We need a six-axis robot arm for arc welding. The buyers build welding cells: they bolt the arm to their own bed plate, plug it into their controller cabinet and sell the complete cell. It has to arrive ready to bolt down and plug in. Plan on 2,000 a year. It's a mid-priced product. Builders compare quotes, but a stopped line costs them more than they saved.

It carries 6 kg at the wrist, with up to 10 N m about the wrist's roll and bend and 3 N m about the torch's twist. Reach is 1,440 mm from the vertical axis to the wrist's bend. I want at least 180°/s on the three main axes and 380°/s on roll and bend. The base turns 150° each way, the torch twists 180° each way, and it repeats within 0.1 mm. Keep it under 150 kg, including the 3 kg wire feeder, which has to ride on the arm. The torch cable is up to 45 mm thick and mustn't hang where clamps or work can catch it. Every axis must hold still when the power is cut. Expect spatter and grinding dust. Supply is 200 V three-phase, 1.5 kW on average.

The bed plate is 25 mm steel with four tapped M16 holes on a 260 mm square. Torch mounts fit a 62 mm spigot, 6 mm high, with eight M4 screws on a 56 mm circle, a 4 mm pin and a 50 mm hole through the middle. We're a machine-building shop. We have no furnace for heat treatment, and tooling money covers a few moulds or dies for light parts, not for the big structural ones.

# The design

**What the reach asks of the shoulder**

The wrist's bend has to stand 1,440 mm from the vertical axis. I put the shoulder 155 mm forward, make the lower arm 614 mm, and set the forearm's axis 200 mm above the elbow with 640 mm to the bend. Stretched out, that is 155 + 614 + √(640² + 200²) = 1,439.5 mm.

With the arm level, the payload asks 58.9 N × 1.285 m + 10 N m = 86 N m at the shoulder. The arm's own weight asks far more: I estimate 401 N m in all. A 245 N m reducer is therefore too small, and the next size is rated at 412 N m. A balancing spring would ease it, but adds a moving part and its own pivots. I leave it out until the thin margin is worked out.

The base uses the same cycloidal reducer. Its main bearings take 1,660 N m, against about 500 N m of tipping at rest and 1,100 N m at the shoulder's peak torque, so no separate slewing ring is needed. At the elbow the payload asks 50 N m and the forearm and wrist about 60 N m more, so the 245 N m size serves there.

The 2 kW shoulder motor gives 6.37 × 125 = 796 N m before losses, so the reducer sets the limit. At 200°/s it turns at 200 / 6 × 125 = 4,167 rpm, within its 4,500.

**A 45 mm cable through the wrist**

An outside cable would be simplest, but it is just what catches on clamps. I keep a 50 mm passage through roll shaft, forearm root and tool flange, and fork the forearm round the cable.

That rules out a roll motor on the axis. The size 17 strain wave unit that suits the torque has a cup only 44 mm across, so the cable can't pass through it either. Reducer and motor stand 90 mm to one side and drive the shaft through 45 and 75 teeth of module 1.5. The whole ratio is 50 × 75 / 45 = 83. The motor gives 0.64 × 83 = 53 N m before losses. I rate the joint at 26 N m, against the 10 needed.

Motors in the wrist itself would add weight at the longest lever and crowd the cable. Both sit in the forearm, 264 and 316 mm from the bend axis, with one belt in each prong. The bend has 101 × 30 / 36 = 84:1 and is rated at 16 N m against 10. The twist runs through belt, bevel pair and ring gear, 60 / 18 × 2 × 6 = 40:1, and is rated at 8 N m against 3. Its belt ends on the bend axis, so bending also turns the twist drive, and the controller must cancel that.

**Taking lash out of open gears**

Casting and boring errors would show up as lash at the torch. The roll reducer sits in an eccentric bush and the small wrist pinion in an eccentric cartridge; the fitter turns each to leave 0.03 mm at the teeth. On the roll gear's 56.25 mm pitch radius that is 1.8 arc minutes, or 0.05 mm at the flange with the wrist bent square.

**Links, and how each is made**

The links are hollow, and most have reducer or bearing seats on several sides. Weldments would need much fitting, and dies of this size are outside the tooling budget. Cored sand castings fit 2,000 a year. They ask for draft, and for machining stock wherever a seat is cut. The moving links are A356, ordered heat-treated from the foundry. The base is cast iron: it doesn't move, so its weight counts only toward the total.

The lower arm is held to the shoulder reducer by sixteen M6 on a 147 mm circle. At the drive's 1,029 N m peak each must hold 1,029 / 0.0735 / 16 = 875 N by friction, which at a coefficient of 0.15 needs 5.8 kN of clamping. Hardened washers spread the heads' pressure on the aluminium.

The few tools go to light parts: two die-cast forearm covers with 3 mm walls and one moulded cable trough. Shafts, rings and bearing housings are turned, flat covers are laser-cut, and gaskets and foam seals come off steel-rule dies. Gear steel is bought quenched and tempered, since we have no furnace. Motors, reducers, bearings, belts, bevel gears and feeder are bought.

**Brakes and end stops**

Every joint's motor has a spring-applied brake. At the shoulder it holds 20 × 125 = 2,500 N m, at the bend 0.32 × 84 = 27 N m.

The base stop is a ductile steel core of 22 mm with a urethane sleeve. The drive's peak presses it with about 6.4 kN, 31 mm above its seat: 191 MPa in bending, so it stays straight. In a crash it bends at about 20 kN and is replaced, which spares the castings. Shoulder, elbow and roll have stops too. Bend and twist rely on the controller's limits.

**Cables that move with the arm**

A hollow base drive would let the cables run up the middle, but needs a larger reducer and an offset motor. Instead the motor stands on the axis and the harness rolls in a 680 mm slack loop round the reducer's column, in a smooth HDPE trough. From the turret, two conduits and the gas hose run under the lower arm's cover to the elbow. The wrist harness winds about three times round the roll shaft. These bends are tight: by my estimate the wrist harness flexes as on a 14 mm radius, where 27 is usual. This is the design's weakest spot for life. Before release it needs a wider loop chamber in the elbow, or cable rated for 14 mm.

**Feeder, spatter and dust**

The feeder stands on the elbow and points its wire at the roll shaft's bore. It is at welding potential, so it rests on 3 mm of phenolic laminate that reaches 5 mm past its foot, and its screws pass insulating bushes.

Lip seals and sealed bearings close the gear rooms. Rubber gaskets lie under connector box, connector plate, elbow cover and forearm covers; foam blocks close the cable ways of turret and elbow, and felt closes the gap under the turret. The lower arm's cable channel stays open at its ends.

**Assembly and service**

It is built from the floor up: base and reducer, turret, shoulder, lower arm, elbow, roll shaft, forearm. The wrist is built and its mesh set on the bench, then slid into the fork and pinned from both sides. Feeder, plugs and covers follow. Belts are tightened by sliding the motor plates in slots. Renewing the wrist harness means taking off the elbow cover, the wrist motors and the forearm, which is slow, but the roll shaft and its gears stay in place.

**Check against the brief**

- Reach: met, 1,440 mm to the nearest millimetre.
- Payload of 6 kg: to be tested. My estimate leaves only 11 N m at the shoulder; the moments of the pieces' weights must first be summed, and over 412 N m it needs the spring or a larger reducer.
- Wrist moments: met by the ratings, 26, 16 and 8 N m against 10, 10 and 3.
- Speed: met by motor speeds, 200°/s on the slowest main axis against 180, and 430°/s on roll and bend against 380, at no more than 6,032 of 6,500 rpm.
- Travel: met, 170° at the base against 150° and 210° at the torch against 180°.
- Repeatability: to be tested. A long torch magnifies the roll lash: 188 mm off the roll axis it alone is 0.1 mm, so a longer torch needs a sprung split gear.
- Mass: met, 134 kg with feeder and bracket, against 150.
- Torch cable: 45 mm fits the 50 mm passage; its curve in the open fork has to be drawn, to show that it stays clear of clamps, and its life in the bend is to be tested.
- Holding without power: met while the belts are whole. A broken belt frees the bend or the twist, and the torch could drop on someone's hand. So the manual must have the torch propped before anyone reaches under it, and both belts renewed every 4,000 hours, about a year of two shifts. The hours are my cautious choice; the belts' life is to be tested. The hazard stays open until brakes sit behind the belts or the buyer, not yet asked, agrees to propping.
- Spatter and dust: to be tested. The gas hose is bare past shoulder and elbow, and needs a spatter sleeve there.
- Supply: 200 V met. The motors' plates add up to 4.6 kW, so the 1.5 kW average is to be tested on a real cycle.
- Bed plate: met. The M16 × 45 screws reach 25 mm into the plate.
- Plugging in: the sockets are fitted; whether the buyer's controller takes these encoders and pins is still to be asked.
- Torch mount: met in its nominal sizes. The spigot is turned to 62 h7, which is never over 62; at the general tolerance of ±0.15 mm it could come out too big for the mount.
- Cost: not costed.

design.py (build123d, millimetres) builds the pieces and their assembly, and ends with product, the parts list, where each made piece names the folder of its shop programs. Its other words: bodies: what moves as one, the first standing still; joins: how the copies of a body hold; joints: a tree, each at 0 in the pose drawn; couples: gears, screws, belts and cables; order: each copy with the way it comes from, and how far; show: about six seconds of the product at work; stands: false if it is held, hung or bolted down; mounted: what a wall, door or bench holds; part_of: the larger machine; yearly: how many are made in a year; spec: the ratings, loads, sizes and flows of such a product; drives: what moves each axis; tools: tool points with their payload; harnesses: wires and cables with their ends, holds and runs, cut to length; tolerances: datums, sizes and fits that matter, by piece. Part 1 of 5:

FILE: design.py
"""Six-axis hollow-wrist arc welding robot: 1,440 mm reach, 6 kg payload. It faces -x, with the lower arm on the -y side."""
import functools
import math
from typing import NamedTuple

from build123d import *


class Seat(NamedTuple):
    """A stepped bore that opens toward way: (diameter, depth under level) for each step. Those in fits are H7, with a lead-in; those in eased have only the lead-in."""
    way: str
    level: float
    at: tuple
    steps: tuple
    fits: tuple = ()
    over: float = 6
    eased: tuple = ()


class Pocket(NamedTuple):
    """A milled face or pocket that opens toward way, with corners (u, v, radius)."""
    way: str
    level: float
    corners: list
    over: float = 6


class Groove(NamedTuple):
    """An arc round the origin that opens toward way and runs swing degrees to each side of middle."""
    way: str
    level: float
    radius: float
    middle: float
    swing: float
    wide: float


class Bolts(NamedTuple):
    """Screws across the joint face at level. Their heads or washers bear grip further toward way, in counterbores sunk deep."""
    way: str
    level: float
    points: list
    size: int
    length: int
    grip: float
    sunk: float = 0
    head: str = "Cap"
    washer: bool = False


class Stop(NamedTuple):
    """A ductile core, seated so deep and standing so far out, with a urethane sleeve on its end. In a crash it bends before its seat or its lug yields, and is renewed."""
    core: float
    seated: float
    free: float
    across: float
    high: float


class Motor(NamedTuple):
    """Stator, brake and encoder are lengths. The encoder's cap is so wide, and so is the waist of a brake that is slimmer than the frame."""
    flange: float
    pilot: float
    circle: float
    hole: float
    shaft: float
    reach: float
    stator: float
    brake: float
    encoder: float
    cap: float
    waist: float = 0


def polar(radius, degrees, at=(0, 0)):
    return at[0] + radius * math.cos(math.radians(degrees)), at[1] + radius * math.sin(math.radians(degrees))


def ring(circle, count, start=0, at=(0, 0)):
    return [polar(circle / 2, start + 360 * k / count, at) for k in range(count)]


def triples(circle, at=(0, 0), start=90):
    """The three groups of three screws between the cranks of a cycloidal reducer."""
    return [polar(circle / 2, start + group + step, at) for group in (0, 120, 240) for step in (-30, 0, 30)]


def port(way, level, at, deep):
    """A grease port, tapped M8 x 1 for a DIN 906 taper plug."""
    return Seat(way, level, at, ((8, 11), (7, deep)) if deep > 14 else ((8, deep),), over=2)


def oblong(u0, u1, v0, v1, radius=0):
    return [(u0, v0, radius), (u1, v0, radius), (u1, v1, radius), (u0, v1, radius)]


def zero_slot(way, level, at, angle, start, end, deep=3):
    """A radial slot in a joint's face. At the axis's zero a 4 mm gauge key enters it and the one across the joint"""
    return Pocket(way, level - (deep if way[0] == "+" else -deep), [(*polar(v, angle + 90, polar(u, angle, at)), r) for u, v, r in oblong(start, end, -2, 2, 1.6)], deep + 0.5)


def stop_seats(stop, way, level, points):
    return [Seat(way, level, at, ((stop.core, stop.seated),), (stop.core,), 0) for at in points]


def belt_span(length, small, large):
    """Centre distance of two pulleys with these numbers of teeth under a belt of this pitch length."""
    free, step = length - BELT_PITCH * (small + large) / 2, BELT_PITCH * (large - small) / math.pi
    return (free + math.sqrt(free ** 2 - 2 * step ** 2)) / 4


# Axes and pose
SHOULDER = (-155, 450)
ARM_LENGTH, ELBOW_RISE, FOREARM_LENGTH, FLANGE_REACH = 614, 200, 640, 100
LEAN, RISE, ROLL, BEND = 28, 26, 8, 86
TRAVEL = {"J1": (-170, 170), "J2": (-90, 155), "J3": (-85, 150), "J4": (-150, 150), "J5": (-135, 90), "J6": (-210, 210)}
OVERRUN = 3  # J2 to J4 meet their buffers about so many degrees further on, J1 half as many
POSE = {"J1": 0, "J2": -LEAN, "J3": RISE - LEAN, "J4": ROLL, "J5": -BEND, "J6": 0}

# Shop standards
STOCK, DRAFT, DIE_DRAFT, LEAD_IN = 2.5, 1.2, 3, 0.5
SLIP, TIGHT = 0.02, 0.014  # a pilot's play in its H7 seat; the grip of an m5 journal or an N7 seat
DRAW_UP = 0.3  # a bearing's clamp stands so far off its housing, so that the screws press the ring
LIGHT = 0.004  # the grip of a k5 journal in a miniature bearing, whose outer ring is a bonded slip fit
GASKET_SHEET, GASKET, GASKET_EYE, FOAM = 1, 0.8, 6, 8  # a gasket is squeezed by a fifth; cable seals are cut from closed-cell foam
PITCH = {3: 0.5, 4: 0.7, 5: 0.8, 6: 1, 8: 1.25, 10: 1.5, 12: 1.75, 16: 2, 20: 2.5}
CLEARANCE = {3: 3.4, 4: 4.5, 5: 5.5, 6: 6.6, 8: 9, 10: 11, 16: 18}
COUNTERBORE = {3: 6.5, 4: 8, 5: 10, 6: 11, 8: 15, 10: 18, 16: 33}
CAP_HEAD = {3: (5.5, 2.5), 4: (7, 3), 5: (8.5, 4), 6: (10, 5), 8: (13, 6), 10: (16, 8), 16: (24, 14)}  # ISO 4762: head, key
BUTTON_HEAD = {3: (5.7, 1.65, 2), 4: (7.6, 2.2, 2.5)}  # ISO 7380: head, height, key
WASHER = {5: (5.3, 10, 1), 6: (6.4, 12, 1.6), 8: (8.4, 16, 1.6), 10: (10.5, 20, 2), 16: (17, 30, 3)}  # ISO 7089

# Short robot servo motors with brake and absolute encoder, all wound for 3,000 rpm
J1_MOTOR = Motor(130, 110, 145, 9, 19, 40, 58, 28, 28, 64, 94)
J2_MOTOR = Motor(130, 110, 145, 9, 19, 40, 100, 38, 34, 88)
J3_MOTOR = Motor(130, 110, 145, 9, 19, 40, 42, 28, 30, 88)
J4_MOTOR = Motor(60, 50, 70, 5.5, 8, 25, 38, 24, 20, 44, 52)
WRIST_MOTOR = Motor(40, 30, 46, 4, 8, 22, 52, 22, 16, 38)
MOTOR_SHOULDER = (11, 4)  # of the small motors' shafts: across, and before the flange

# Cycloidal reducers
CYCLOID_RATIO = 126  # with the motor on the case; one less with the motor on the carrier
BIG_CARRIER, BIG_CASE, BIG_FLANGE, BIG_CASE_CIRCLE, BIG_CARRIER_CIRCLE = 118, 135, 159, 147, 88
SMALL_CARRIER, SMALL_CASE, SMALL_FLANGE, SMALL_CASE_CIRCLE, SMALL_CARRIER_CIRCLE = 94, 112, 133, 123, 70
INPUT_SEAL, CARRIER_O_RING, HEAD_O_RING, BIG_CASE_SEAT = (35, 52, 7), 65, 45, BIG_CASE + 0.15
MOTOR_STEPS = ((110, 5), (52, 13), (40, 31))

# Base
FOOT, FOOT_HIGH, ANCHOR_SQUARE = 300, 18, 260
BED_PLATE = 25  # the welding cell's steel plate between floor and foot, tapped through for the anchor screws
DRUM, DRUM_BORE, DRUM_HIGH, BASE_FLOOR = 296, 276, 158, 9
COLUMN, COLUMN_BORE, COLUMN_ROOF, COLUMN_TOP = 184, 164, 99, 133
NECK_END, NECK_HALF, NECK_HIGH = 181, 104, 136
TUNNEL = oblong(-72, 72, 16, 112, 16)
ANCHORS = Bolts("+Z", 0, ring(ANCHOR_SQUARE * math.sqrt(2), 4, 45), 16, 45, FOOT_HIGH - 1, 4)
BASE_SOLE = Pocket("-Z", 0, oblong(-170, 200, -170, 170))
BASE_REAR = Pocket("+X", NECK_END, oblong(-125, 125, -20, 156))
BASE_PINS = [Seat("-Z", 0, at, ((d, 19),), (d,)) for at, d in (((-132, -100), 16), ((-132, 100), 16), ((100, 132), 12))]
J1_CASE_SEAT = Seat("+Z", COLUMN_TOP, (0, 0), ((COLUMN + 8, 0), (BIG_CASE_SEAT, 24)), (BIG_CASE_SEAT,))
OUTLET_LINE, OUTLET_PIPE = Rot(0, 0, 67.5), (10, 62)  # a pipe leads the old grease out through the drum, clear of the harness loop
J1_OUTLET = port("+X", COLUMN / 2, (0, 107), 32)
OUTLET_HOLE = Seat("+X", 145, J1_OUTLET.at, ((14, 12),), over=2)
J1_HEAD_SEAT = Seat("-Z", COLUMN_ROOF, (0, 0), ((COLUMN_BORE - 4, 0),), over=3)
J1_CASE_TURN = 11.25  # the grease outlet passes between two screws
J1_CASE_BOLTS = Bolts("-Z", COLUMN_TOP, ring(BIG_CASE_CIRCLE, 16, J1_CASE_TURN), 6, 50, COLUMN_TOP - COLUMN_ROOF)
J1_STOP, J2_STOP, J3_STOP = Stop(22, 36, 36, 26, 14), Stop(18, 40, 20, 24, 20), Stop(14, 30, 16, 18, 16)
J1_STOP_RADIUS = 160
J1_STOP_SEAT, = stop_seats(J1_STOP, "+Z", 120, [(J1_STOP_RADIUS, 0)])
J1_STOP_POCKET = Pocket("+Z", J1_STOP_SEAT.level, oblong(J1_STOP_RADIUS - 13, J1_STOP_RADIUS + 13, -26, 26, 8.5), 22)  # room for the core to bend
DRUM_RIM = Seat("+Z", DRUM_HIGH, (0, 0), ((DRUM + 4, 0),))
DUST_SEAL = (277, 287, 4)  # a felt strip on the rim, on which the turret's skirt runs
GUIDE_FROM, GUIDE_TO, GUIDE_FLOOR, GUIDE_WALL, GUIDE_CORNER, GUIDE_DRAFT = 74, 304, 4, 4.2, 3, 0.55  # the trough in which the harness loop rolls
GUIDE_IN, GUIDE_OUT = COLUMN + 7, DRUM_BORE - 3
GUIDE_BOLTS = Bolts("+Z", BASE_FLOOR, [polar(106, GUIDE_FROM + 5), polar(116, GUIDE_TO - 5)], 4, 10, GUIDE_FLOOR, head="Button")
BASE_EARTH = Bolts("+X", NECK_END, [(-57, 31)], 4, 8, 0.8)  # on a lug in the tunnel
SITE_EARTH = Bolts("+Z", NECK_HIGH - 2, [(168, 84)], 6, 12, 0, washer=True)  # for the cell's own earth lead
SITE_EARTH_SEAT = Seat("+Z", SITE_EARTH.level, SITE_EARTH.points[0], ((18, 0),), over=3)

# Connector box and plate
BOX_END, BOX_HALF, BOX_LOW, BOX_HIGH, BOX_WALL, PLATE = 244, 126, 4, 132, 5, 4
BOX_OUTLINE = oblong(-BOX_HALF, BOX_HALF, BOX_LOW, BOX_HIGH, 7)
BOX_FRONT, BOX_RIM = NECK_END + GASKET, BOX_END - GASKET
BOX_FACES = [Pocket("-X", BOX_FRONT, oblong(-150, 150, -20, 156)), Pocket("+X", BOX_RIM, oblong(-150, 150, -20, 156))]
BOX_BOLTS = Bolts("+X", NECK_END, [(y, z) for y in (-88, 88) for z in (32, 104)], 6, 20, 7, 3)
PLATE_BOLTS = Bolts("+X", BOX_END, [(y, z) for y in (-117, -39, 39, 117) for z in (13, 123)], 4, 12, PLATE)
HEAVY_SOCKETS, FEEDER_SOCKET_AT, GAS_INLET_AT = [(0, 68), (90, 68)], (45, 92), (45, 40)  # the two levers swing away from each other
SOCKET_SPANS = (103, 70)  # between the screws of bulkhead housings 16B and 6B
SOCKET_BOLTS = Bolts("+X", BOX_END + PLATE, [(y + dy, z + dz) for (y, z), span in zip(HEAVY_SOCKETS, SOCKET_SPANS) for dy in (-16, 16) for dz in (-span / 2, span / 2)], 4, 8, 4)
EARTH_BOLT = Bolts("-X", BOX_END, [(-80, 21)], 4, 5, 0.8)
BOARD_AT, BOARD_SIZE, BOARD_HOLES, BOARD_THICK, STANDOFF = (-72, 68), (76, 70), [(u, v) for u in (-33, 33) for v in (-30, 30)], 1.6, 8
CELL_AT, CELL_HOLES = (19, 0), [(25, 23.25), (13, -23.25)]
FEEDER_SOCKET_BOLTS = Bolts("+X", BOX_END + PLATE, ring(28, 4, 45, FEEDER_SOCKET_AT), 3, 6, 2.5)
BOARD_BOLTS = Bolts("-X", BOX_END - STANDOFF, [(BOARD_AT[0] + u, BOARD_AT[1] + v) for u, v in BOARD_HOLES], 3, 6, BOARD_THICK)

# Turret
SKIRT, SKIRT_LOW, SHELF, TURRET_ROOF, TRAY_LOW, TRAY_FLOOR, DECK = 306, 161, 244, 193, 196, 205, 268
WELL, HUB_SEAT_Z, J1_FACE, J1_MOTOR_FACE = 180, 186, 175, 205
CHEEK, CHEEK_OUT, J2_FACE, J2_MOTOR_FACE = 182, -66, -42, -12
LEG_ROWS = [  # z, front, rear, arm side, far side, radius at the arm side, radius at the far side
    (166, -148, 20, -56, 140, 30, 138), (205, -166, 10, -62, 150, 44, 150), (245, -181, -8, -65, 151, 36, 156), (275, -192, -22, -65, 146, 26, 152),
    (310, -205, -39, -65, 132, 18, 140), (350, -221, -56, -65, 100, 14, 118), (400, -240, -66, -65, 42, 12, 66), (450, -245, -68, -65, -4, 12, 24)]
LEG_WEB, LEG_BLEND = oblong(-104, 60, -80, 0, 7), 6  # a web along the motor well and a roof close the leg into a box under the cheek
LEG_ROOF = [(-80, 362, 0), (170, 316, 0), (170, 500, 0), (-80, 500, 0)]  # its underside
TRAY = [(-158, -172, 166), (167, -172, 10), (249, -5, 260), (163, 160, 26), (66, 160, 10), (66, 24, 10), (-158, 24, 10)]
TRAY_TOP, TRAY_FLARE = 290, 32  # its front leans out with the leg
CHANNEL = [(-150, -162, 156), (160, -162, 8), (237, -5, 248), (157, 150, 18), (76, 150, 6), (76, 80, 20), (122, 0, 110), (64, -104, 30), (34, -104, 5), (10, 12, 4), (-150, 12, 4)]
TRAY_RIM = [(-200, 288, 0), (-136, 262, 120), (-28, 252, 150), (36, DECK + 2, 40), (260, DECK + 2, 0)]  # its height: the rim dips where the conduits come in
TRAY_CHIN = [TRAY[0], (146, TRAY[0][1], 126), (146, 148, 145), (TRAY[0][0], 148, 149)]  # under the tray, where it grows out of the skirt
DOME_ROWS = [(200, -36, 14, 132), (250, -34, 14, 127), (275, -26, 10, 118), (295, -13, 5, 107), (312, -4, 1, 101), (340, 0, 0, 98.5)]  # round the J1 motor: z, middle, radius
DOME_TOP = [(-180, 337, 0), (-24, 337, 30), (56, 257, 0)]
TOWER, TOWER_TOP = oblong(69, 146, 98, 157, 10), 304
MOTOR_WINDOW, FEEDER_WINDOW, FEEDER_EYE = oblong(110, 146, 266, 298, 8), oblong(108, 132, DECK + 3, 292, 8), (120, 281.5)
MOTOR_EYES = {"motor1": (8.2, 130, 277), "encoder1": (6, 116.5, 290), "motor2": (9.6, 139.5, 283), "encoder2": (6, 138.5, 272)}  # the cables pass at a slant
TRAY_WINDOW = oblong(100, 141, -52, 46, 16)
TURRET_COVER = [(38, -170, 6), (166, -170, 9), (247, -5, 258), (163, 157, 8), (149, 157, 2), (149, 94, 8), (66, 94, 4), (66, 72, 20), (111, 0, 100), (56, -99, 18), (38, -99, 6)]
DECK_FACE = Pocket("+Z", DECK, [(22, -200, 11), (260, -200, 11), (260, 190, 11), (147, 190, 11), (147, 96, 9), (46, 96, 11), (46, -88, 3), (22, -100, 11)], 3)
DECK_BOLTS = Bolts("+Z", DECK, [(62, -164), (158, -162), (191, -90), (210, -5), (192, 80), (92, 48), (77, -75)], 4, 10, PLATE)
SLING_LUG, SLING_LUG_SIDE = [(-122, -100, 4), (-108, -178, 12), (-54, -178, 10), (-42, -100, 4)], [(-190, 211, 0), (-90, 203, 0), (-90, 238, 0), (-190, 223, 0)]
J1_DOG, DOG_LOW, DOG_IN, DOG_OUT = 24, 146, -148, -166
SKIRT_FACE = Seat("-Z", SKIRT_LOW, (0, 0), ((294, 0),), over=4)
LIFTING_HOLES = [Bolts("+Z", z, [at], 10, 17, 0) for at, z in (((-89, -166), 226), ((SHOULDER[0], -34), 540), ((162, 132), DECK))]  # for three hoist rings, round the centre of gravity
LIFTING_SEATS = [Seat("+Z", hole.level, hole.points[0], ((24, 0),)) for hole in LIFTING_HOLES[:2]]
TRAY_WALL = Pos(*TRAY[1][:2], TRAY_LOW) * Rot(0, 0, math.degrees(math.atan2(TRAY[1][0] - TRAY[2][0], TRAY[2][1] - TRAY[1][1]))) * Rot(0, -DRAFT, 0)
TRAY_WALL_BOLTS = Bolts("+X", 0, [(16, 32), (16, 62)], 4, 6, 0, head="Button")  # they close the holes for the welding cable's stay
J1_ZERO = [zero_slot("+Z", DRUM_HIGH, (0, 0), 90, 141, 149, 5), zero_slot("-Z", SKIRT_LOW, (0, 0), 90, 141, 157)]
J1_HUB_SEAT = Seat("-Z", HUB_SEAT_Z, (0, 0), ((216, 0), (170, 20)), (170,))
J1_HUB_BOLTS = Bolts("-Z", HUB_SEAT_Z, ring(190, 12, 15), 8, 30, 14)
J1_CARRIER_BOLTS = Bolts("+Z", J1_FACE, triples(BIG_CARRIER_CIRCLE), 10, 30, 14, 12)
J1_MOTOR_BOLTS = Bolts("+Z", J1_MOTOR_FACE, ring(J1_MOTOR.circle, 4, 45), 8, 25, 12)
J1_GALLERY, J1_INLET = port("-Y", -102.5, (0, 180), 81), port("+Z", J1_MOTOR_FACE, (0, -76), 25)
J2_OUTLET = port("+X", SHOULDER[0] + CHEEK / 2 + 0.5, (-34, SHOULDER[1]), 74)
J2_CARRIER_SEAT = Seat("-Y", CHEEK_OUT, SHOULDER, ((CHEEK + 14, 0), (165, 21), (BIG_CARRIER, 24)), (BIG_CARRIER,))
J2_MOTOR_SEAT = Seat("+Y", J2_MOTOR_FACE, SHOULDER, ((170, 0), *MOTOR_STEPS), (110, 52), 3)
J2_CARRIER_BOLTS = Bolts("+Y", J2_FACE, triples(BIG_CARRIER_CIRCLE, SHOULDER, 60), 10, 30, 12, 14, washer=True)
J2_MOTOR_BOLTS = Bolts("+Y", J2_MOTOR_FACE, ring(J2_MOTOR.circle, 4, 45, SHOULDER), 8, 25, 12)
J2_STOP_SEATS = stop_seats(J2_STOP, "-Y", CHEEK_OUT, [polar(125, -78, SHOULDER), polar(135, -60.5, SHOULDER)])
J2_STOP_SPOTS = [Seat(*seat[:3], ((26, 0),), over=J2_STOP.free + 4) for seat in J2_STOP_SEATS]

# Lower arm: origin on J2, z toward J3
ARM_HUB, ARM_HUB_IN, ARM_HUB_OUT, ARM_HEAD, ARM_HEAD_IN, ARM_HEAD_OUT, ARM_FACE, ARM_WALL = 198, -69, -118, 132, -66, -98, -189, 9
ARM_ROWS = [  # z, front, rear, outer face, inner face, floor of the cable channel
    (0, -95, 95, -114, -73, -110), (50, -86, 97, -128, -73, -113), (100, -50, 100, -152, -76, -120), (160, -17, 103, -180, -87, -135),
    (225, 2, 97, -191, -96, -146), (340, 5, 91, -191, -100, -147), (440, 2, 85, -191, -96, -146), (482, -12, 79, -178, -90, -134),
    (530, -38, 67, -148, -78, -112), (575, -58, 62, -118, -71, -95), (614, -62, 62, -96, -70, -90)]
ARM_LUG = [(-58, 60, 4), (0, 60, 4), (0, 142, 6), (-58, 114, 6)]
ARM_PAD = oblong(70, 102, 54, 90, 4)  # the rear J2 buffer meets this flat, the front one the lug
ARM_COVER = [(7, 222, 5), (22, 220, 4), (46, 228, 40), (74, 218, 4), (91, 216, 5), (86, 340, 400), (81, 454, 5), (66, 455, 4), (42, 447, 40), (20, 451, 4), (6, 450, 5), (9, 340, 400)]
ARM_COVER_FACE = Pocket("-Y", ARM_FACE, oblong(-20, 120, 170, 490))
ARM_COVER_BOLTS = Bolts("-Y", ARM_FACE, [(14, 292), (84, 228), (14, 380), (75, 442)], 4, 10, PLATE)
ARM_PRINTS = [Seat("+Y", -92, at, ((36, 24),), over=2) for at in ((49, 280), (47, 395))]
J2_CASE_SEAT = Seat("+Y", ARM_HUB_IN, (0, 0), ((162, 15), (BIG_CASE_SEAT, 36.5)), (BIG_CASE_SEAT,))
J2_CASE_BOLTS = Bolts("-Y", J2_FACE - 42, ring(BIG_CASE_CIRCLE, 16), 6, 45, 26.5, 37.5, washer=True)
J2_INLET, J3_INLET = port("-Y", ARM_HUB_OUT, (-52, 26), 16), port("-Y", ARM_HEAD_OUT, (0, ARM_LENGTH), 32)
J3_FACE = -69
J3_CARRIER_SEAT = Seat("+Y", ARM_HEAD_IN, (0, ARM_LENGTH), ((SMALL_CASE + 8, 0), (SMALL_CARRIER, 3)), (SMALL_CARRIER,))
J3_CARRIER_BOLTS = Bolts("-Y", J3_FACE, triples(SMALL_CARRIER_CIRCLE, (0, ARM_LENGTH)), 8, 35, 18, 16, washer=True)
J2_ZERO = [zero_slot("-Y", CHEEK_OUT, SHOULDER, 0, 86, 100), zero_slot("+Y", ARM_HUB_IN, (0, 0), 0, 86, 103)]
J3_STOP_RADIUS, J3_STOP_ANGLES = 84, (265, 323)  # two buffers behind the arm's head meet the ridge of the elbow's neck
J3_STOP_SEATS = stop_seats(J3_STOP, "+Y", J3_FACE, [polar(J3_STOP_RADIUS, angle, (0, ARM_LENGTH)) for angle in J3_STOP_ANGLES])
J3_STOP_SPOTS = [Seat(*seat[:3], ((28, 0),), over=3) for seat in J3_STOP_SEATS]

# Elbow housing: origin on J3, the forearm toward -x
ELBOW_NEAR, ELBOW_FAR, ELBOW_PAD, J3_MOTOR_FACE, J3_MOTOR_TURN = -66, 32, 78, 30, 195
ELBOW_HUB, ELBOW_COLLAR, NECK_WALL = 163, 147, 8
NECK_ROWS = [  # fanned from hub to barrel: way along, front x and z, rear x and z, arm side, far side, ridge from the rear, fullness of the front, wall at the arm side
    (0, 12, -77, 8, 76, -60, 31, 28, 0.6, 8), (45, -48, -83, -32, 82, -65, 32, 26, 0.56, 8), (75, -84, -73, -55, 83, -66, 33, 26, 0.55, 8),
    (110, -119, -44, -76, 84, -66, 33, 30, 0.58, 8), (155, -165, 4, -95, 88, -66, 33, 40, 0.66, 8), (183, -191, 39, -106, 95, -69, 33, 46, 0.72, 8),
    (213, -218, 75, -114, 104, -78, 34, 50, 0.76, 9), (237, -240, 101, -119, 115, -93, 37, 52, 0.8, 12), (257, -255, 120, -121, 128, -116, 44, 52, 0.8, 18),
    (285, -259, 150, -122, 156, -132, 54, 52, 0.8, 18), (304, -253, 172, -123, 176, -132, 56, 52, 0.8, 18)]
FEEDER_SEAT = oblong(-12, 58, 30, ELBOW_PAD + 2, 8)
BARREL, NOSE_X, GEAR_FACE, SIDE_FACE, J4_OFFSET = 150, -262, -118, -140, -90
ROLL_AXIS, PINION_AXIS = (0, ELBOW_RISE), (J4_OFFSET, ELBOW_RISE)
SIDE_BOX = [(-249, 129, 34), (-95, 129, 3), (-95, 261, 3), (-249, 261, 42)]
LOOP_ROOM, LOOP_FRONT, LOOP_REAR = 132, -246, -186
ELBOW_FACES = [Pocket("+Z", ELBOW_PAD, oblong(-48, 100, -80, 60, 11), 8), Pocket("-Y", SIDE_FACE, oblong(-270, -100, 110, 285, 11))]
GEAR_FACE_CUT = Pocket("+X", GEAR_FACE, oblong(-165, 100, 116, 300, 11))
J3_CASE_SEAT = Seat("-Y", ELBOW_NEAR, (0, 0), ((136, 35), (SMALL_CASE, 63)), (SMALL_CASE,))
J3_MOTOR_SEAT = Seat("+Y", J3_MOTOR_FACE, (0, 0), ((172, 0), (110, 5), (52, 13), (40, 34)), (110, 52))
J3_RECESS = Groove("+Y", J3_MOTOR_FACE - 21, 42, 180, 160, 20)  # lightens the wall under the motor
J3_CASE_BOLTS = Bolts("-Y", J3_FACE + 38, ring(SMALL_CASE_CIRCLE, 16), 5, 30, 18)
J3_MOTOR_BOLTS = Bolts("+Y", J3_MOTOR_FACE, ring(J3_MOTOR.circle, 4, J3_MOTOR_TURN + 45), 8, 25, 12)
J3_OUTLET = port("+X", 80, (-6.8, 0), 28)
TRACK_FROM, TRACK_TO = (angle + end + math.copysign(OVERRUN - 0.5, end) for angle, end in zip(J3_STOP_ANGLES, TRAVEL["J3"]))
J3_TRACK = Groove("-Y", J3_FACE + J3_STOP.free + 2, J3_STOP_RADIUS, (TRACK_FROM + TRACK_TO) / 2, (TRACK_TO - TRACK_FROM) / 2, J3_STOP.across + 2)
J3_ZERO = [zero_slot("+Y", ARM_HEAD_IN, (0, ARM_LENGTH), 0, 56, 70), zero_slot("-Y", ELBOW_NEAR, (0, 0), 0, 64, 84)]
ROLL_BEARING, REAR_BEARING, NOSE_SEAL, CHAMBER_SEAL, REAR_SEAL = (100, 116, 8), (65, 85, 10), (105, 120, 5), (70, 82, 6), (65, 78, 6)
NOSE_SEAT = Seat("-X", NOSE_X, ROLL_AXIS, ((BARREL + 8, 0), (ROLL_BEARING[1], 10), (110, 18)), (ROLL_BEARING[1],))
ROLL_GREASE_X = NOSE_X + 7.5  # inlet and outlet open on the groove in the crossed roller bearing's outer ring
ROLL_INLET, ROLL_OUTLET = port("+Z", ELBOW_RISE + BARREL / 2, (ROLL_GREASE_X, 0), 18), port("+Y", BARREL / 2, (ROLL_GREASE_X, ELBOW_RISE), 18)
GEAR_SEAT = Seat("+X", GEAR_FACE, ROLL_AXIS, ((120, 54), (CHAMBER_SEAL[1], 61), (73, 70)), (CHAMBER_SEAL[1],), 0)
PINION_SEAT = Seat("+X", GEAR_FACE, PINION_AXIS, ((83, 54),), over=0)
RETAINER_CIRCLE, PIN = 134, 5
RETAINER_BOLTS = Bolts("-X", NOSE_X, ring(RETAINER_CIRCLE, 8, 22.5, ROLL_AXIS), 4, 12, 4, 4)
STOP_PIN, STOP_PIN_OUT = (6, 24), 6.5  # pressed into the retainer, with its tail in the nose
STOP_PIN_SEAT = Seat("-Z", NOSE_X - 8, (0, -RETAINER_CIRCLE / 2), ((STOP_PIN[0] - TIGHT, 9),), (STOP_PIN[0] - TIGHT,), 0)
STOP_TAIL_SEAT = Seat("-X", NOSE_X, polar(RETAINER_CIRCLE / 2, -90, ROLL_AXIS), ((STOP_PIN[0] + 0.1, 11),), over=0)
GEAR_COVER_THICK, J4_MOTOR_FACE = 20, -104
J4_MOTOR_SEAT = Seat("+X", GEAR_FACE + GEAR_COVER_THICK, PINION_AXIS, ((84, 6),), over=0)
GEAR_COVER = [(SIDE_FACE + 0.1, 140, 4), (-30, 127, 60), (73, 127, 72), (73, 273, 72), (-22, 273, 60), (-42, 260, 12), (SIDE_FACE + 0.1, 260, 14)]
GEAR_COVER_BOLTS = Bolts("+X", GEAR_FACE, [(-128, 158), (-128, 242), (-62, 144), (-62, 252), *[polar(66.5, a, ROLL_AXIS) for a in (-90, -30, 30, 90)]], 4, 16, 8, 12)
GEAR_DOWELS = [(-82, 148), polar(66.5, 60, ROLL_AXIS)]
GEAR_DOWEL_SEATS = [Seat("+X", GEAR_FACE, at, ((PIN - TIGHT, 8), (4.8, 9)), (PIN - TIGHT,), 0) for at in GEAR_DOWELS]
COVER_DOWEL_SEATS = [Seat("-X", GEAR_FACE, at, ((PIN + SLIP, 8.2), (4.8, 9.2)), (PIN + SLIP,), 0) for at in GEAR_DOWELS]
REAR_BEARING_SEAT = Seat("-X", GEAR_FACE, ROLL_AXIS, ((REAR_BEARING[1], 10.4), (REAR_SEAL[1], 17), (68, 21)), (REAR_BEARING[1], REAR_SEAL[1]), 0)  # the outer ring floats
J4_PORTS = [port("+X", GEAR_FACE + GEAR_COVER_THICK, polar(53, angle, ROLL_AXIS), GEAR_COVER_THICK + 3) for angle in (108, -60)]
J4_BUSH, J4_THROW = 56, 0.15  # the eccentric bush moves reducer and motor in their screw holes, to set the mesh
J4_REDUCER_SEAT = Seat("-X", GEAR_FACE, (J4_OFFSET, ELBOW_RISE + J4_THROW), ((J4_BUSH, 15),), (J4_BUSH,), 0)
J4_REDUCER_BOLTS = Bolts("+X", GEAR_FACE, [polar(35.5, a + b, PINION_AXIS) for a in (0, 90, 180, 270) for b in (-15, 15)], 4, 16, 9, 5)
J4_MOTOR_BOLTS = Bolts("+X", J4_MOTOR_FACE, ring(J4_MOTOR.circle, 4, 45, PINION_AXIS), 5, 16, 6)
NECK_GROMMET = Seat("+Y", ELBOW_FAR - 1, (-138, 48), ((32, 0), (24, 10)), over=3)
HOOD_TOP, HOOD_WALL = -187, 4
HOOD_BASE = [(-247, 130, 34), (-158, 130, 10), (-145, 102, 5), (-86, 132, 5), (-119, 196, 20), (-119, 259, 14), (-247, 259, 40)]
HOOD_CROWN = [(-217, 144, 14), (-158, 144, 10), (-144, 104, 5), (-89, 132, 5), (-128, 196, 20), (-131, 229, 10), (-217, 229, 18)]
HOOD_SOLE = Pocket("+Y", SIDE_FACE - GASKET, oblong(-270, -65, 80, 280))
HOOD_BOLTS = Bolts("-Y", SIDE_FACE, [(-231, 142), (-228, 249), (-130, 250), (-178, 136)], 4, 12, 5, 45)
HOOD_NOTCH = Seat("-Y", HOOD_TOP, HOOD_BOLTS.points[-1], ((14, SIDE_FACE - HOOD_TOP - HOOD_BOLTS.grip),))
SNOUT_AT, SNOUT_ANGLE, SNOUT_SEAM, SNOUT_STEP = (-121, 114), -63, -21, 1.5
HOOD_GASKET = [HOOD_BASE[0], (-148, 130, 2), (-99, 156, 2), HOOD_BASE[-3], (-119, 259, 11), (-247, 259, 38)]
SNOUT_SEAL, SNOUT_SEAL_X = [(-23, GASKET_SHEET, 1), (36.5, GASKET_SHEET, 1), (36.5, 9, 4), (30.5, 44, 3), (-16.5, 44, 3), (-23, 9, 4)], -33
SIDE_SEAL, SIDE_SEAL_X = oblong(SIDE_FACE - 21, SIDE_FACE - GASKET_SHEET, 205.5, 236.5, 2), -127
SIDE_SEAL_LEADS, SIDE_SEAL_HOSE, TRAY_SEAL_X = (-146.5, 228), (-153.5, 227), 44

# J4 gears and roll shaft
WAVE_RATIO, ROLL_MODULE, ROLL_PINION_TEETH, ROLL_GEAR_TEETH, ROLL_BACKLASH = 50, 1.5, 45, 75, 0.015  # off each gear; the mesh is set to 0.03
ROOT_X, J4_OUTPUT_X, ROLL_TEETH_X, ROLL_TEETH_WIDE, SHAFT_END_X, SHAFT_BORE, CABLE_BORE = -271, -152, -168, 12, -98, 54, 50
ROLL_PINION_BOLTS = Bolts("-X", J4_OUTPUT_X, ring(27, 6), 5, 16, 10, 7)
ROLL_KEY, ROLL_KEY_X, ROLL_CLIP_X = (8, 5, 22), -155, -142  # DIN 6885-3
WARM_SLIP = 0.03  # the crossed roller ring is clamped, not pressed: its aluminium seat gains so much on it when warm
WEAR_WALL, WEAR_GRIP = 0.25, 0.08  # each lip seal runs on a hard, plunge-ground steel sleeve
WEAR_SLEEVES = {"Nose": (NOSE_SEAL, ROOT_X + 0.5, 8), "Chamber": (CHAMBER_SEAL, ROLL_TEETH_X - 14, 13), "Rear": (REAR_SEAL, SHAFT_END_X - 9.5, 9)}  # seal, start, length
COLLAR_X, BUSH_AT, BUSH_THICK = -242.5, (0, 42.5), 8
WIRE_SLOT = oblong(-11, 11, BUSH_AT[1] - 6, BUSH_AT[1] + 6, 5.9)  # the wrist harness passes clamp ring, hub and forearm with its plugs on, one after another
HUB_SLOT, ROOT_SLOT = oblong(-11, 11, 35.5, 47.5, 5.9), oblong(-11, 11, 33.5, 49.5, 5.9)
CLAMP_X = NOSE_X + 2 + ROLL_BEARING[2]
ROLL_CLAMP_BOLTS = Bolts("+X", CLAMP_X - DRAW_UP, [polar(44, a) for a in (0, 45, 135, 180, 225, 315)], 4, 12, 5, 5)
GENERATOR_BOLT = Bolts("-Z", -J4_MOTOR.reach, [(0, 0)], 3, 8, DRAW_UP + 0.8)  # draws the wave generator against the shoulder of the motor's shaft
J4_ZERO = [zero_slot("-Z", NOSE_X - 8, (0, 0), 90, 67, 79), zero_slot("+X", ROOT_X, (0, 0), 90, 67, 84)]

# Forearm: origin on J4 over J3
TIP = (-FOREARM_LENGTH, 0)
FOREARM_SIDE = [(-692, -70, 51), (-588, -38, 150), (-368, 12, 55), (-326, -17, 26), (-274, -17, 22), (-274, 85, 18), (-385, 93, 220), (-590, 50, 150), (-692, 52, 51)]
NEAR_FACE, FAR_FACE, NEAR_PRONG, FAR_PRONG, CROTCH_X, RIM = -76.5, 86.5, -63, 69, -432, 9
FORK = [(-720, NEAR_PRONG, 0), (-565, NEAR_PRONG, 100), (CROTCH_X, -54, 58), (CROTCH_X, FAR_PRONG, 66), (-720, FAR_PRONG, 0)]  # the near prong takes the load along J5, and thickens toward its root
FAR_BOSS, FAR_BOSS_CUT = 94, 108  # the far prong is faced where the wrist passes it
SIDE_COVER, SIDE_COVER_WALL, SIDE_COVER_RIM = 8, 3, 3.5
SCREW_NOTCH = oblong(-4.2, 8, -4.2, 4.2, 4)
CHIN_ROWS = [(-372, 66, 16, 40, 10), (-345, 69, -14, 46, 24), (-315, 71, -44, 58, 48), (-290, 73, -69, 70, 68), (-280, 74, -74, 74, 73), (ROOT_X + STOCK, 74, -74, 74, 73)]  # x, half width, low, high, radius
ROOT_WALL_X, CHANNEL_HALF, CHANNEL_ROOF = -285, 53, 26
FOREARM_FACES = [Pocket(way, level, oblong(-715, -255, -85, 110)) for way, level in (("-Y", NEAR_FACE), ("+Y", FAR_FACE))]
BELT_FLOORS = {"-Y": -70, "+Y": 78}
ROOT_SEAT = Seat("+X", ROOT_X, (0, 0), ((160, 0), (62, 3), (CABLE_BORE, 18)), (62,))
ROOT_FACE = Pocket("-Z", 18, oblong(ROOT_WALL_X - 24, ROOT_WALL_X, -CHANNEL_HALF, CHANNEL_HALF, 10.5), 92)
ROOT_BOLTS = Bolts("-X", ROOT_X, [*(polar(37, a) for a in (15, -15, 165, -165)), polar(43, -64), polar(43, -116)], 6, 25, ROOT_X - ROOT_WALL_X)
ROOT_TOP_BOLTS = Bolts("-X", ROOT_X, [polar(43, 64), polar(43, 116)], 6, 20, 9)  # in the motor room; they and their key pass two plugged holes in the crotch
ROOT_ACCESS, ROOT_SPOT = 13, 18
ROOT_ACCESS_SEATS = [Seat("-X", CROTCH_X, at, ((ROOT_SPOT, 0), (ROOT_ACCESS, ROOT_X - ROOT_TOP_BOLTS.grip - CROTCH_X)), over=12) for at in ROOT_TOP_BOLTS.points]
ROOT_PIN_AT = polar(43, -90)  # it clocks the forearm to the J4 zero
HUB_PIN_SEAT = Seat("-Z", ROOT_X, ROOT_PIN_AT, ((PIN - TIGHT, 8), (4.8, 9)), (PIN - TIGHT,), 0)
ROOT_PIN_SEAT = Seat("+X", ROOT_X, ROOT_PIN_AT, ((PIN + SLIP, 8.2), (4.8, 9.2)), (PIN + SLIP,), 0)
STOP_WIDE, PAD_ARC, PAD_THICK = 8, 8, 5  # a rubber pad at each end of the groove meets the stop pin
PAD_SWING = TRAVEL["J4"][1] + OVERRUN + math.degrees((STOP_WIDE + STOP_PIN[0]) / RETAINER_CIRCLE) + PAD_ARC / 2
STOP_GROOVE = Groove("+X", ROOT_X - 6, RETAINER_CIRCLE / 2, -90, PAD_SWING + PAD_ARC / 2, STOP_WIDE)
SIDE_SCREWS = [(-686, 12), (-664, -41), (-585, -32.5), (-470, -6.5), (-338, -3.5), (-283, -7), (-281.5, 76.5), (-385, 86.5), (-490, 66.5), (-600, 46), (-667.5, 38)]
NEAR_COVER_BOLTS = Bolts("-Y", NEAR_FACE, SIDE_SCREWS, 4, 10, 4)
FAR_COVER_BOLTS = Bolts("+Y", FAR_FACE, SIDE_SCREWS, 4, 10, 4)
FOREARM_EARTH = Bolts("-Y", BELT_FLOORS["-Y"], [(-296, 54)], 4, 8, 0.8)

# Wrist drives
BELT_PITCH, BELT_WIDE, BELT_BACK, PITCH_LINE = 3, 6, 1.1, 0.38
J5_MOTOR_TEETH, J6_MOTOR_TEETH, J5_TEETH, J6_TEETH, J5_BELT, J6_BELT, WRIST_MOTOR_Z, BEND_RATIO = 36, 18, 30, 60, 627, 750, 54, 100
J5_SPAN, J6_SPAN = belt_span(J5_BELT, J5_TEETH, J5_MOTOR_TEETH), belt_span(J6_BELT, J6_MOTOR_TEETH, J6_TEETH)
J5_SLOPE, J6_SLOPE = (math.degrees(math.asin(WRIST_MOTOR_Z / span)) for span in (J5_SPAN, J6_SPAN))
WRIST_MOTORS = [("-Y", -58, polar(J5_SPAN, J5_SLOPE, TIP)), ("+Y", 68, polar(J6_SPAN, J6_SLOPE, TIP))]  # way, flange face, place
MOTOR_PLATE = [(-35, -7, 5), (-21, -21, 5), (21, -21, 5), (35, -7, 5), (35, 7, 5), (21, 21, 5), (-21, 21, 5), (-35, 7, 5)]
PLATE_SLOT, MOTOR_SHEET = 28, 3
MOTOR_PLATE_BOLTS = [Bolts(way, level, [(x - PLATE_SLOT, z), (x + PLATE_SLOT, z)], 4, 10, MOTOR_SHEET) for way, level, (x, z) in WRIST_MOTORS]
WRIST_MOTOR_BOLTS = [Bolts(way, level, ring(WRIST_MOTOR.circle, 2, 45 if way == "-Y" else -45, at), 4, 8, MOTOR_SHEET) for way, level, at in WRIST_MOTORS]
J5_EAR_FACE, J5_BOSS_FACE, J5_INPUT_Y, J6_EAR_FACE, J6_INPUT_Y = -41, -60, -69, 68, 79
INPUT_BEARING, PINION_BEARING, TRUNNION_BEARING, FLANGE_BEARING, FLANGE_SEAL, BORE_SEAL = (6, 19, 6), (8, 19, 6), (50, 65, 7), (70, 90, 10), (75, 85, 5), (55, 63, 5)
INPUT_SPACER, BEVEL_SHIM = 1.5, 0.5  # each bevel gear has a shim, chosen from 0.1 to 0.9 to set its mounting distance
INPUT_STACK = 2 * INPUT_BEARING[2] + INPUT_SPACER
PULLEY_KEY, WHEEL_KEY, WHEEL_SEAT, WHEEL_KEY_Z = (2, 2, 6), (2, 2, 10), 7, 13.5  # DIN 6885
WHEEL_TOE, LARGE_WASHER = 6.5, (3.2, 12, 0.8)  # the washer reaches over the bevel wheel's bore and bears on its toe
J5_RIM, J6_RIM, RIM_SHEET = 33, 62, 0.8  # flanges of the driven pulleys
J5_HOUSING_SEAT = Seat("-Y", BELT_FLOORS["-Y"], TIP, ((84, 5), (62, 14)), (62,), 0)
J5_HOUSING_BOLTS = Bolts("-Y", J5_BOSS_FACE, ring(73, 8, 22.5, TIP), 3, 16, 8)
TRUNNION_SEAT = Seat("+Y", BELT_FLOORS["+Y"], TIP, ((TRUNNION_BEARING[1], 7.4), (61, 10)), (TRUNNION_BEARING[1],), 0)  # the outer ring floats
BEVEL_MODULE, BEVEL_TEETH, BEVEL_FACE, BEVEL_BACKLASH = 1, (15, 30), 5, 0.02
SPUR_MODULE, PINION_TEETH, RING_TEETH, SPUR_BACKLASH = 0.8, 17, 102, 0.015  # off each gear; the mesh is set to 0.03
J6_BUSH, J6_THROW, BEVEL_ROOM, TRUNNION_PILOT = 24, 0.15, 32, 25  # the pinion runs in an eccentric cartridge; 30 degrees each way set its mesh, and keep the bevels' axes within 0.02
PINION_Y = SPUR_MODULE * (PINION_TEETH + RING_TEETH) / 2

# Wrist body: origin on J5, the flange toward -x
WRIST_NOSE, WRIST_FRONT, CABLE_GAP, EAR, NEAR_EAR, PINION_BOSS = -83, -76, 52, 92, -58, 36
WRIST_BARREL = [(121, WRIST_NOSE - STOCK, 4), (121, -58, 60), (106, -26, 80), (84, 0, 0)]  # diameter, x, radius
WRIST_FACE = Pocket("-X", WRIST_NOSE, oblong(-85, 85, -85, 85))
OUTPUT_SEAT = Seat("-X", WRIST_NOSE, (0, 0), ((112.6, WRIST_FRONT - WRIST_NOSE), (96, 19), (85, 34), (BORE_SEAL[1], 39), (57, 43), (CABLE_GAP, 51)), (96, BORE_SEAL[1]), 0, (CABLE_GAP,))
J6_PORTS = [port(way, z, (-57, 0), 20) for way, z in (("+Z", 57.5), ("-Z", -59))]
BEVEL_VENTS = Bolts("+Z", 41.5, [(-11, 59), (4, 59)], 4, 6, 0)  # grease goes into the bevel gears' room by one, and air out by the other
WRIST_SPOTS = [Seat("+Z", J6_PORTS[0].level, J6_PORTS[0].at, ((14, 0),)), *(Seat("+Z", BEVEL_VENTS.level, at, ((9, 0), (3.3, 36))) for at in BEVEL_VENTS.points)]
PINION_BORE = Seat("+X", EAR / 2, (PINION_Y, J6_THROW), ((BEVEL_ROOM, 65), (J6_BUSH, 93), (16.5, 107)), (BEVEL_ROOM, J6_BUSH), 0)
J5_EAR_SEAT = Seat("-Y", NEAR_EAR, (0, 0), ((82, 17), (44, 19)), (44,), 1)
J6_EAR_SEAT = Seat("+Y", J6_EAR_FACE, (0, 0), ((EAR, 0), (TRUNNION_PILOT, 12)), (TRUNNION_PILOT,), 3)
J5_OUTPUT_BOLTS = Bolts("-Y", J5_EAR_FACE, ring(54, 8), 3, 16, 10)
TRUNNION_BOLTS = Bolts("+Y", J6_EAR_FACE, [polar(20, a) for a in (65, 115, 245, 295)], 4, 16, 8, 4)
BEARING_RING_BOLTS = Bolts("-X", WRIST_FRONT, ring(103, 8, 22.5), 3, 16, 10, 4)
RING_GEAR_BOLTS = Bolts("+X", -66, ring(63, 8), 3, 12, 6, 9)
SPACER_SCREW = Bolts("+Y", 66, [(-33, J6_THROW)], 4, 6, 0)  # locks the cartridge
GAUGE_PIN = 4
J5_ZERO = [Seat("+Y", level, polar(38, 135, at), ((GAUGE_PIN, deep), (GAUGE_PIN - 0.2, deep + 1)), (GAUGE_PIN,), 0)
           for level, at, deep in ((BELT_FLOORS["+Y"], TIP, 10), (66, (0, 0), 6))]  # for a gauge pin
J6_ZERO = [zero_slot("+Z", 90, (0, 0), -90, 46, 60, 2), zero_slot("+Z", 94, (0, 0), -90, 36, 48, 2)]
TOOL_SPIGOT, TOOL_CIRCLE = 62, 56
TOOL_BOLTS = Bolts("-X", -FLANGE_REACH, ring(TOOL_CIRCLE, 8, 22.5), 4, 7, 0)
TOOL_PIN = Seat("+Z", FLANGE_REACH, (0, -TOOL_CIRCLE / 2), ((4, 6), (3.8, 7)), (4,), 0)

# Wire feeder, on the elbow
BRACKET, BRACKET_FRONT, BRACKET_REAR, BRACKET_NEAR, BRACKET_FAR, BRACKET_LIP = 5, -44, 176, -48, 46, 24
BRACKET_WINDOW = oblong(98, 154, -20, 20, 8)
BRACKET_BOLTS = Bolts("+Z", ELBOW_PAD, [(x, y) for x in (10, 42) for y in (-11, 7)], 6, 16, BRACKET)
BRACKET_LIP_X, VALVE_AT = (84, 130), (-28, -19)
VALVE_BOLTS = Bolts("+Z", ELBOW_PAD + BRACKET, [(VALVE_AT[0], VALVE_AT[1] + side * 22) for side in (-1, 1)], 4, 6, 1.5)
FEED_LINE = Pos(0, 0, 176) * Rot(0, 5, 0)  # the wire runs along -x, and rises toward the bore of the roll shaft
FEED_ROLLS, DRIVE_ROLL, PRESSURE_ROLL, FEED_PINION_AT, FEEDER_FACE, FEEDER_KNOB_AT = (46, 86), 34, 18, (66, -38), 8, (133, 0, 27)
SENSE_ENDS = (8, -14, 153), (135, -48, 100)  # the lead that senses the arc voltage runs from the torch outlet to the terminal
INSULATOR, FEEDER_FOOT, FOOT_THICK, CREEPAGE = 3, oblong(56, 170, -42, 40, 6), 7, 5  # the feeder is at welding potential, and touches no metal of the robot
FEEDER_BUSH = (5.2, 8, 13)  # bore, shank and collar
FEEDER_BOLTS = Bolts("+Z", ELBOW_PAD + BRACKET, [(88, -32), (112, 32), (124, -32), (160, 32)], 5, 20, 2 * INSULATOR + FOOT_THICK, washer=True)

# Cable clips (way, seat, place, heading of the cable, side of the screw) and clamps
CONDUIT, TRUNK, J4_LEADS, FEEDER_CABLE, HOSE, CLIP_BAND = 18, 26, 8, 14, 8, 1.5
CLIP_EYES, LOOP_RADIUS = {"front": (CONDUIT, -10, 18.5), "rear": (CONDUIT, 10, 18.5), "hose": (HOSE, 22.5, 27.5)}, 120
CLIPS = {"base": ("+Z", BASE_FLOOR + 3, polar(LOOP_RADIUS, 50), 140, 1), "turret": ("-Z", TURRET_ROOF - 3, polar(LOOP_RADIUS + 3, 50), 140, 0),
         "tray": ("+Z", 214, (30, -130), 180, 1), "arm low": ("-Y", -148, (39, 262), 90, -1), "arm high": ("-Y", -148, (38, 412), 90, -1),
         "elbow": ("-Y", SIDE_FACE, polar(-62, SNOUT_ANGLE, SNOUT_AT), SNOUT_ANGLE + 180, -1), "J4 leads": ("-Y", SIDE_FACE, (-136, 223.5), 20, 1)}
STAY_AT, STAY_SHEET, STAY_WIDE, STAY_OUT, STAY_DEEP = (-179, 221), 3, 12, 11.5, 56
STAY_BOLT = Bolts("-Y", SIDE_FACE, [STAY_AT], 4, 8, STAY_SHEET, head="Button")
WRIST_BUNDLE, FEEDER_PLUG = 9.5, (-54, -10, 143)
CLAMP_SHEET, CLAMP_WIDE, CLAMP_LONG, CLAMP_HOLES, CLAMP_CROWN = 2, 20, 52, 38, 2
ARM_CLAMPS, DECK_CLAMP = [(41, 240), (36, 436)], (112, -80)
ARM_CLAMP_BOLTS = Bolts("-Y", ARM_FACE - PLATE, [(x + side * CLAMP_HOLES / 2, z) for x, z in ARM_CLAMPS for side in (-1, 1)], 4, 6, CLAMP_SHEET)
DECK_CLAMP_BOLTS = Bolts("+Z", DECK + PLATE, [(DECK_CLAMP[0] + side * CLAMP_HOLES / 2, DECK_CLAMP[1]) for side in (-1, 1)], 4, 6, CLAMP_SHEET)


# ---------------------------------------------------------------- Features
def point(way, level, u=0, v=0):
    """A point at level on the axis of way; u and v lie on the other two axes, in the order x, y, z."""
    return Vector({"X": (level, u, v), "Y": (u, level, v), "Z": (u, v, level)}[way[1]])


def sign(way):
    return 1 if way[0] == "+" else -1


def plane(way, level, at=(0, 0)):
    return Plane(point(way, level, *at), x_dir=point(way, 0, 1, 0), z_dir=point(way, sign(way)))


def corner_turns(corners):
    """For each corner: its place, the directions in and out, the angle turned to the left, and its radius."""
    for before, (u, v, radius), after in zip(corners[-1:] + corners[:-1], corners, corners[1:] + corners[:1]):
        here = Vector(u, v)
        come, go = (here - Vector(*before[:2])).normalized(), (Vector(*after[:2]) - here).normalized()
        yield here, come, go, math.atan2(come.cross(go).Z, come.dot(go)), radius


def corner_arcs(corners):
    """Start, middle, end and signed radius of the arc at each corner."""
    arcs = []
    for here, come, go, turn, radius in corner_turns(corners):
        run = radius * math.tan(abs(turn) / 2)
        middle = here + (go - come).normalized() * radius * (1 / math.cos(turn / 2) - 1)
        arcs.append((here - come * run, middle, here + go * run, math.copysign(radius, turn)))
    return arcs


def inset(corners, by, least=1):
    """An anticlockwise outline moved inward."""
    moved = []
    for here, come, go, turn, radius in corner_turns(corners):
        place = here + Vector(-(come + go).Y, (come + go).X).normalized() * by / math.cos(turn / 2)
        moved.append((place.X, place.Y, max(radius - by * math.copysign(1, turn), least)))
    return moved


def outline(corners, way, level, flowing=False):
    """A closed wire through rounded corners; flowing draws them as cubics, for a loft."""
    arcs = [[point(way, level, p.X, p.Y) for p in arc[:3]] for arc in corner_arcs(corners)]
    edges = []
    for corner, (start, middle, end), following in zip(corners, arcs, arcs[1:] + arcs[:1]):
        if corner[2] and flowing:
            tip, chord = point(way, level, *corner[:2]), (start + end) / 2
            pull = 4 / 3 * (middle - chord).length / (tip - chord).length
            edges.append(Edge.make_bezier(start, start + (tip - start) * pull, end + (tip - end) * pull, end))
        elif corner[2]:
            edges.append(Edge.make_three_point_arc(start, middle, end))
        edges.append(Edge.make_line(end, following[0]))
    return Wire(edges)


def prism(corners, axis, start, end, mode=Mode.ADD):
    extrude(Face(outline(corners, "+" + axis, start)), abs(end - start), dir=point("+" + axis, end - start).normalized(), mode=mode)


def drafted(corners, axis, start, end, edge=0, parting=None, draft=DRAFT):
    """A cast prism that is widest at the parting (at start, if none is given), with its free ends rounded by edge."""
    wide = start if parting is None else parting
    levels = sorted({start, wide, end})
    solid = Solid.make_loft([outline(inset(corners, abs(level - wide) * math.tan(math.radians(draft))), "+" + axis, level) for level in levels], ruled=True)
    return round_ends(solid, axis, [level for level in levels if level != wide], edge) if edge else solid


def round_ends(solid, axis, levels, radius):
    return solid.fillet(radius, [e for level in levels for e in solid.edges().filter_by_position(getattr(Axis, axis), level - 0.01, level + 0.01)])


def blended(body, other, radius):
    """Two bodies as one, with a fillet where they meet."""
    both = (body + other).solid()
    return both.fillet(radius, new_edges(body, other, combined=both))


def even(rows, count=18):
    """Rows at even steps on curves through the given ones, without overshoot."""
    steps = [b[0] - a[0] for a, b in zip(rows, rows[1:])]
    rates = [[(v - u) / h for u, v in zip(a, b)] for a, b, h in zip(rows, rows[1:], steps)]
    slopes = [rates[0], *([2 * p * q / (p + q) if p * q > 0 else 0 for p, q in zip(a, b)] for a, b in zip(rates, rates[1:])), rates[-1]]
    for i in range(count):
        s, k = i * sum(steps) / (count - 1), 0
        while k < len(steps) - 1 and s > steps[k]:
            s, k = s - steps[k], k + 1
        t, h = s / steps[k], steps[k]
        yield [(1 + 2 * t) * (1 - t) ** 2 * a + t * (1 - t) ** 2 * h * p + t * t * (3 - 2 * t) * b + t * t * (t - 1) * h * q
               for a, b, p, q in zip(rows[k], rows[k + 1], slopes[k], slopes[k + 1])]


def lofted(rows, axis, section):
    """A smooth body along axis; section gives the corners for the sizes of a row."""
    return Solid.make_loft([outline(section(*sizes), "+" + axis, level, True) for level, *sizes in rows])


def revolved(profile, at):
    section = Face(outline([(p[0] / 2, p[1], p[2] if len(p) > 2 else 0) for p in profile], "+Y", 0))
    return Solid.revolve(section, 360, Axis.Z).moved(at.location)


def turned(profile, at=Plane.XY, mode=Mode.ADD):
    """Revolves a profile of (diameter, z) or (diameter, z, radius) about the z of a plane."""
    add(revolved(profile, at), mode=mode)


def sleeve(bore, outside, start, end, at=Plane.XY, mode=Mode.ADD):
    turned([(bore, start), (outside, start), (outside, end), (bore, end)], at, mode)


def drill(way, level, points, diameter, start, end, mode=Mode.SUBTRACT):
    """Holes or bosses from start to end, both counted from level toward way."""
    add([Solid.make_cylinder(diameter / 2, end - start, plane(way, level, at).offset(start)) for at in points], mode=mode)


def seat_profile(seat):
    profile, top = [(0, seat.over)], seat.over
    for diameter, depth in seat.steps:
        mouth = min(top, 0)
        if diameter in seat.fits + seat.eased:
            profile += [(diameter + 2 * LEAD_IN, top)] * (top > mouth) + [(diameter + 2 * LEAD_IN, mouth), (diameter, mouth - LEAD_IN)]
        else:
            profile.append((diameter, top))
        profile.append((diameter, -depth))
        top = -depth
    return profile + [(0, top)]


def bore(*seats):
    add([revolved(seat_profile(seat), plane(seat.way, seat.level, seat.at)) for seat in seats], mode=Mode.SUBTRACT)


def drill_points(*ports):
    for p in ports:
        diameter, depth = p.steps[-1]
        turned([(0, 0), (diameter, 0), (0, -0.3 * diameter)], plane(*p[:3]).offset(-depth), Mode.SUBTRACT)


def core_out(*seats):
    """The same bores as they are cast, with draft, and with stock on walls and floors."""
    for seat in seats:
        for diameter, depth in seat.steps:
            if diameter > 45 and depth > 2 * STOCK:
                mouth, taper = diameter - 2 * STOCK, 2 * (depth + 8 - STOCK) * math.tan(math.radians(DRAFT))
                turned([(0, STOCK - depth), (mouth - taper, STOCK - depth), (mouth, 8), (0, 8)], plane(seat.way, seat.level, seat.at), Mode.SUBTRACT)


def mill(*pockets):
    for pocket in pockets:
        prism(pocket.corners, pocket.way[1], pocket.level, pocket.level + sign(pocket.way) * pocket.over, Mode.SUBTRACT)


def arc_slot(groove, top):
    way, level, radius, middle, swing, wide = groove
    with BuildPart(mode=Mode.PRIVATE) as slot:
        with BuildSketch(plane(way, level)):
            with BuildLine(mode=Mode.PRIVATE):
                track = CenterArc((0, 0), radius, middle - swing, 2 * swing)
            SlotArc(track, wide)
        extrude(amount=abs(top - level), dir=point(way, sign(way)))
    return slot.part


def under_head(bolts):
    return bolts.grip + (WASHER[bolts.size][2] if bolts.washer else 0)


def counterbore(bolts):
    return WASHER[bolts.size][1] + 1 if bolts.washer else COUNTERBORE[bolts.size]


def thread_depth(bolts):
    return bolts.length - under_head(bolts) + 1.6 * PITCH[bolts.size]


def tap(*sets, through=None):
    def steps(b):
        return ((b.size, through),) if through else ((b.size, thread_depth(b)), (b.size - PITCH[b.size], thread_depth(b) + 1.6 * PITCH[b.size]))
    bore(*[Seat(b.way, b.level, at, steps(b), over=0.5) for b in sets for at in b.points])


def clear(*sets):
    def steps(b):
        return ((counterbore(b), b.sunk),) * bool(b.sunk) + ((CLEARANCE[b.size], b.sunk + b.grip + 0.2),)
    bore(*[Seat(b.way, b.level + sign(b.way) * (b.grip + b.sunk), at, steps(b), over=0.01) for b in sets for at in b.points])


def flank(module, teeth, backlash, count=5):
    """Radius and half the tooth's angle along a 20 degree involute, from root to tip."""
    pitch, pressure = module * teeth / 2, math.radians(20)
    base, root, tip = pitch * math.cos(pressure), pitch - 1.25 * module, pitch + module
    low = max(base, root)
    for radius in [root] * (root < base) + [low + (tip - low) * k / (count - 1) for k in range(count)]:
        roll = math.acos(min(base / radius, 1))
        yield radius, (math.pi * module / 2 - backlash) / (2 * pitch) + math.tan(pressure) - pressure - math.tan(roll) + roll
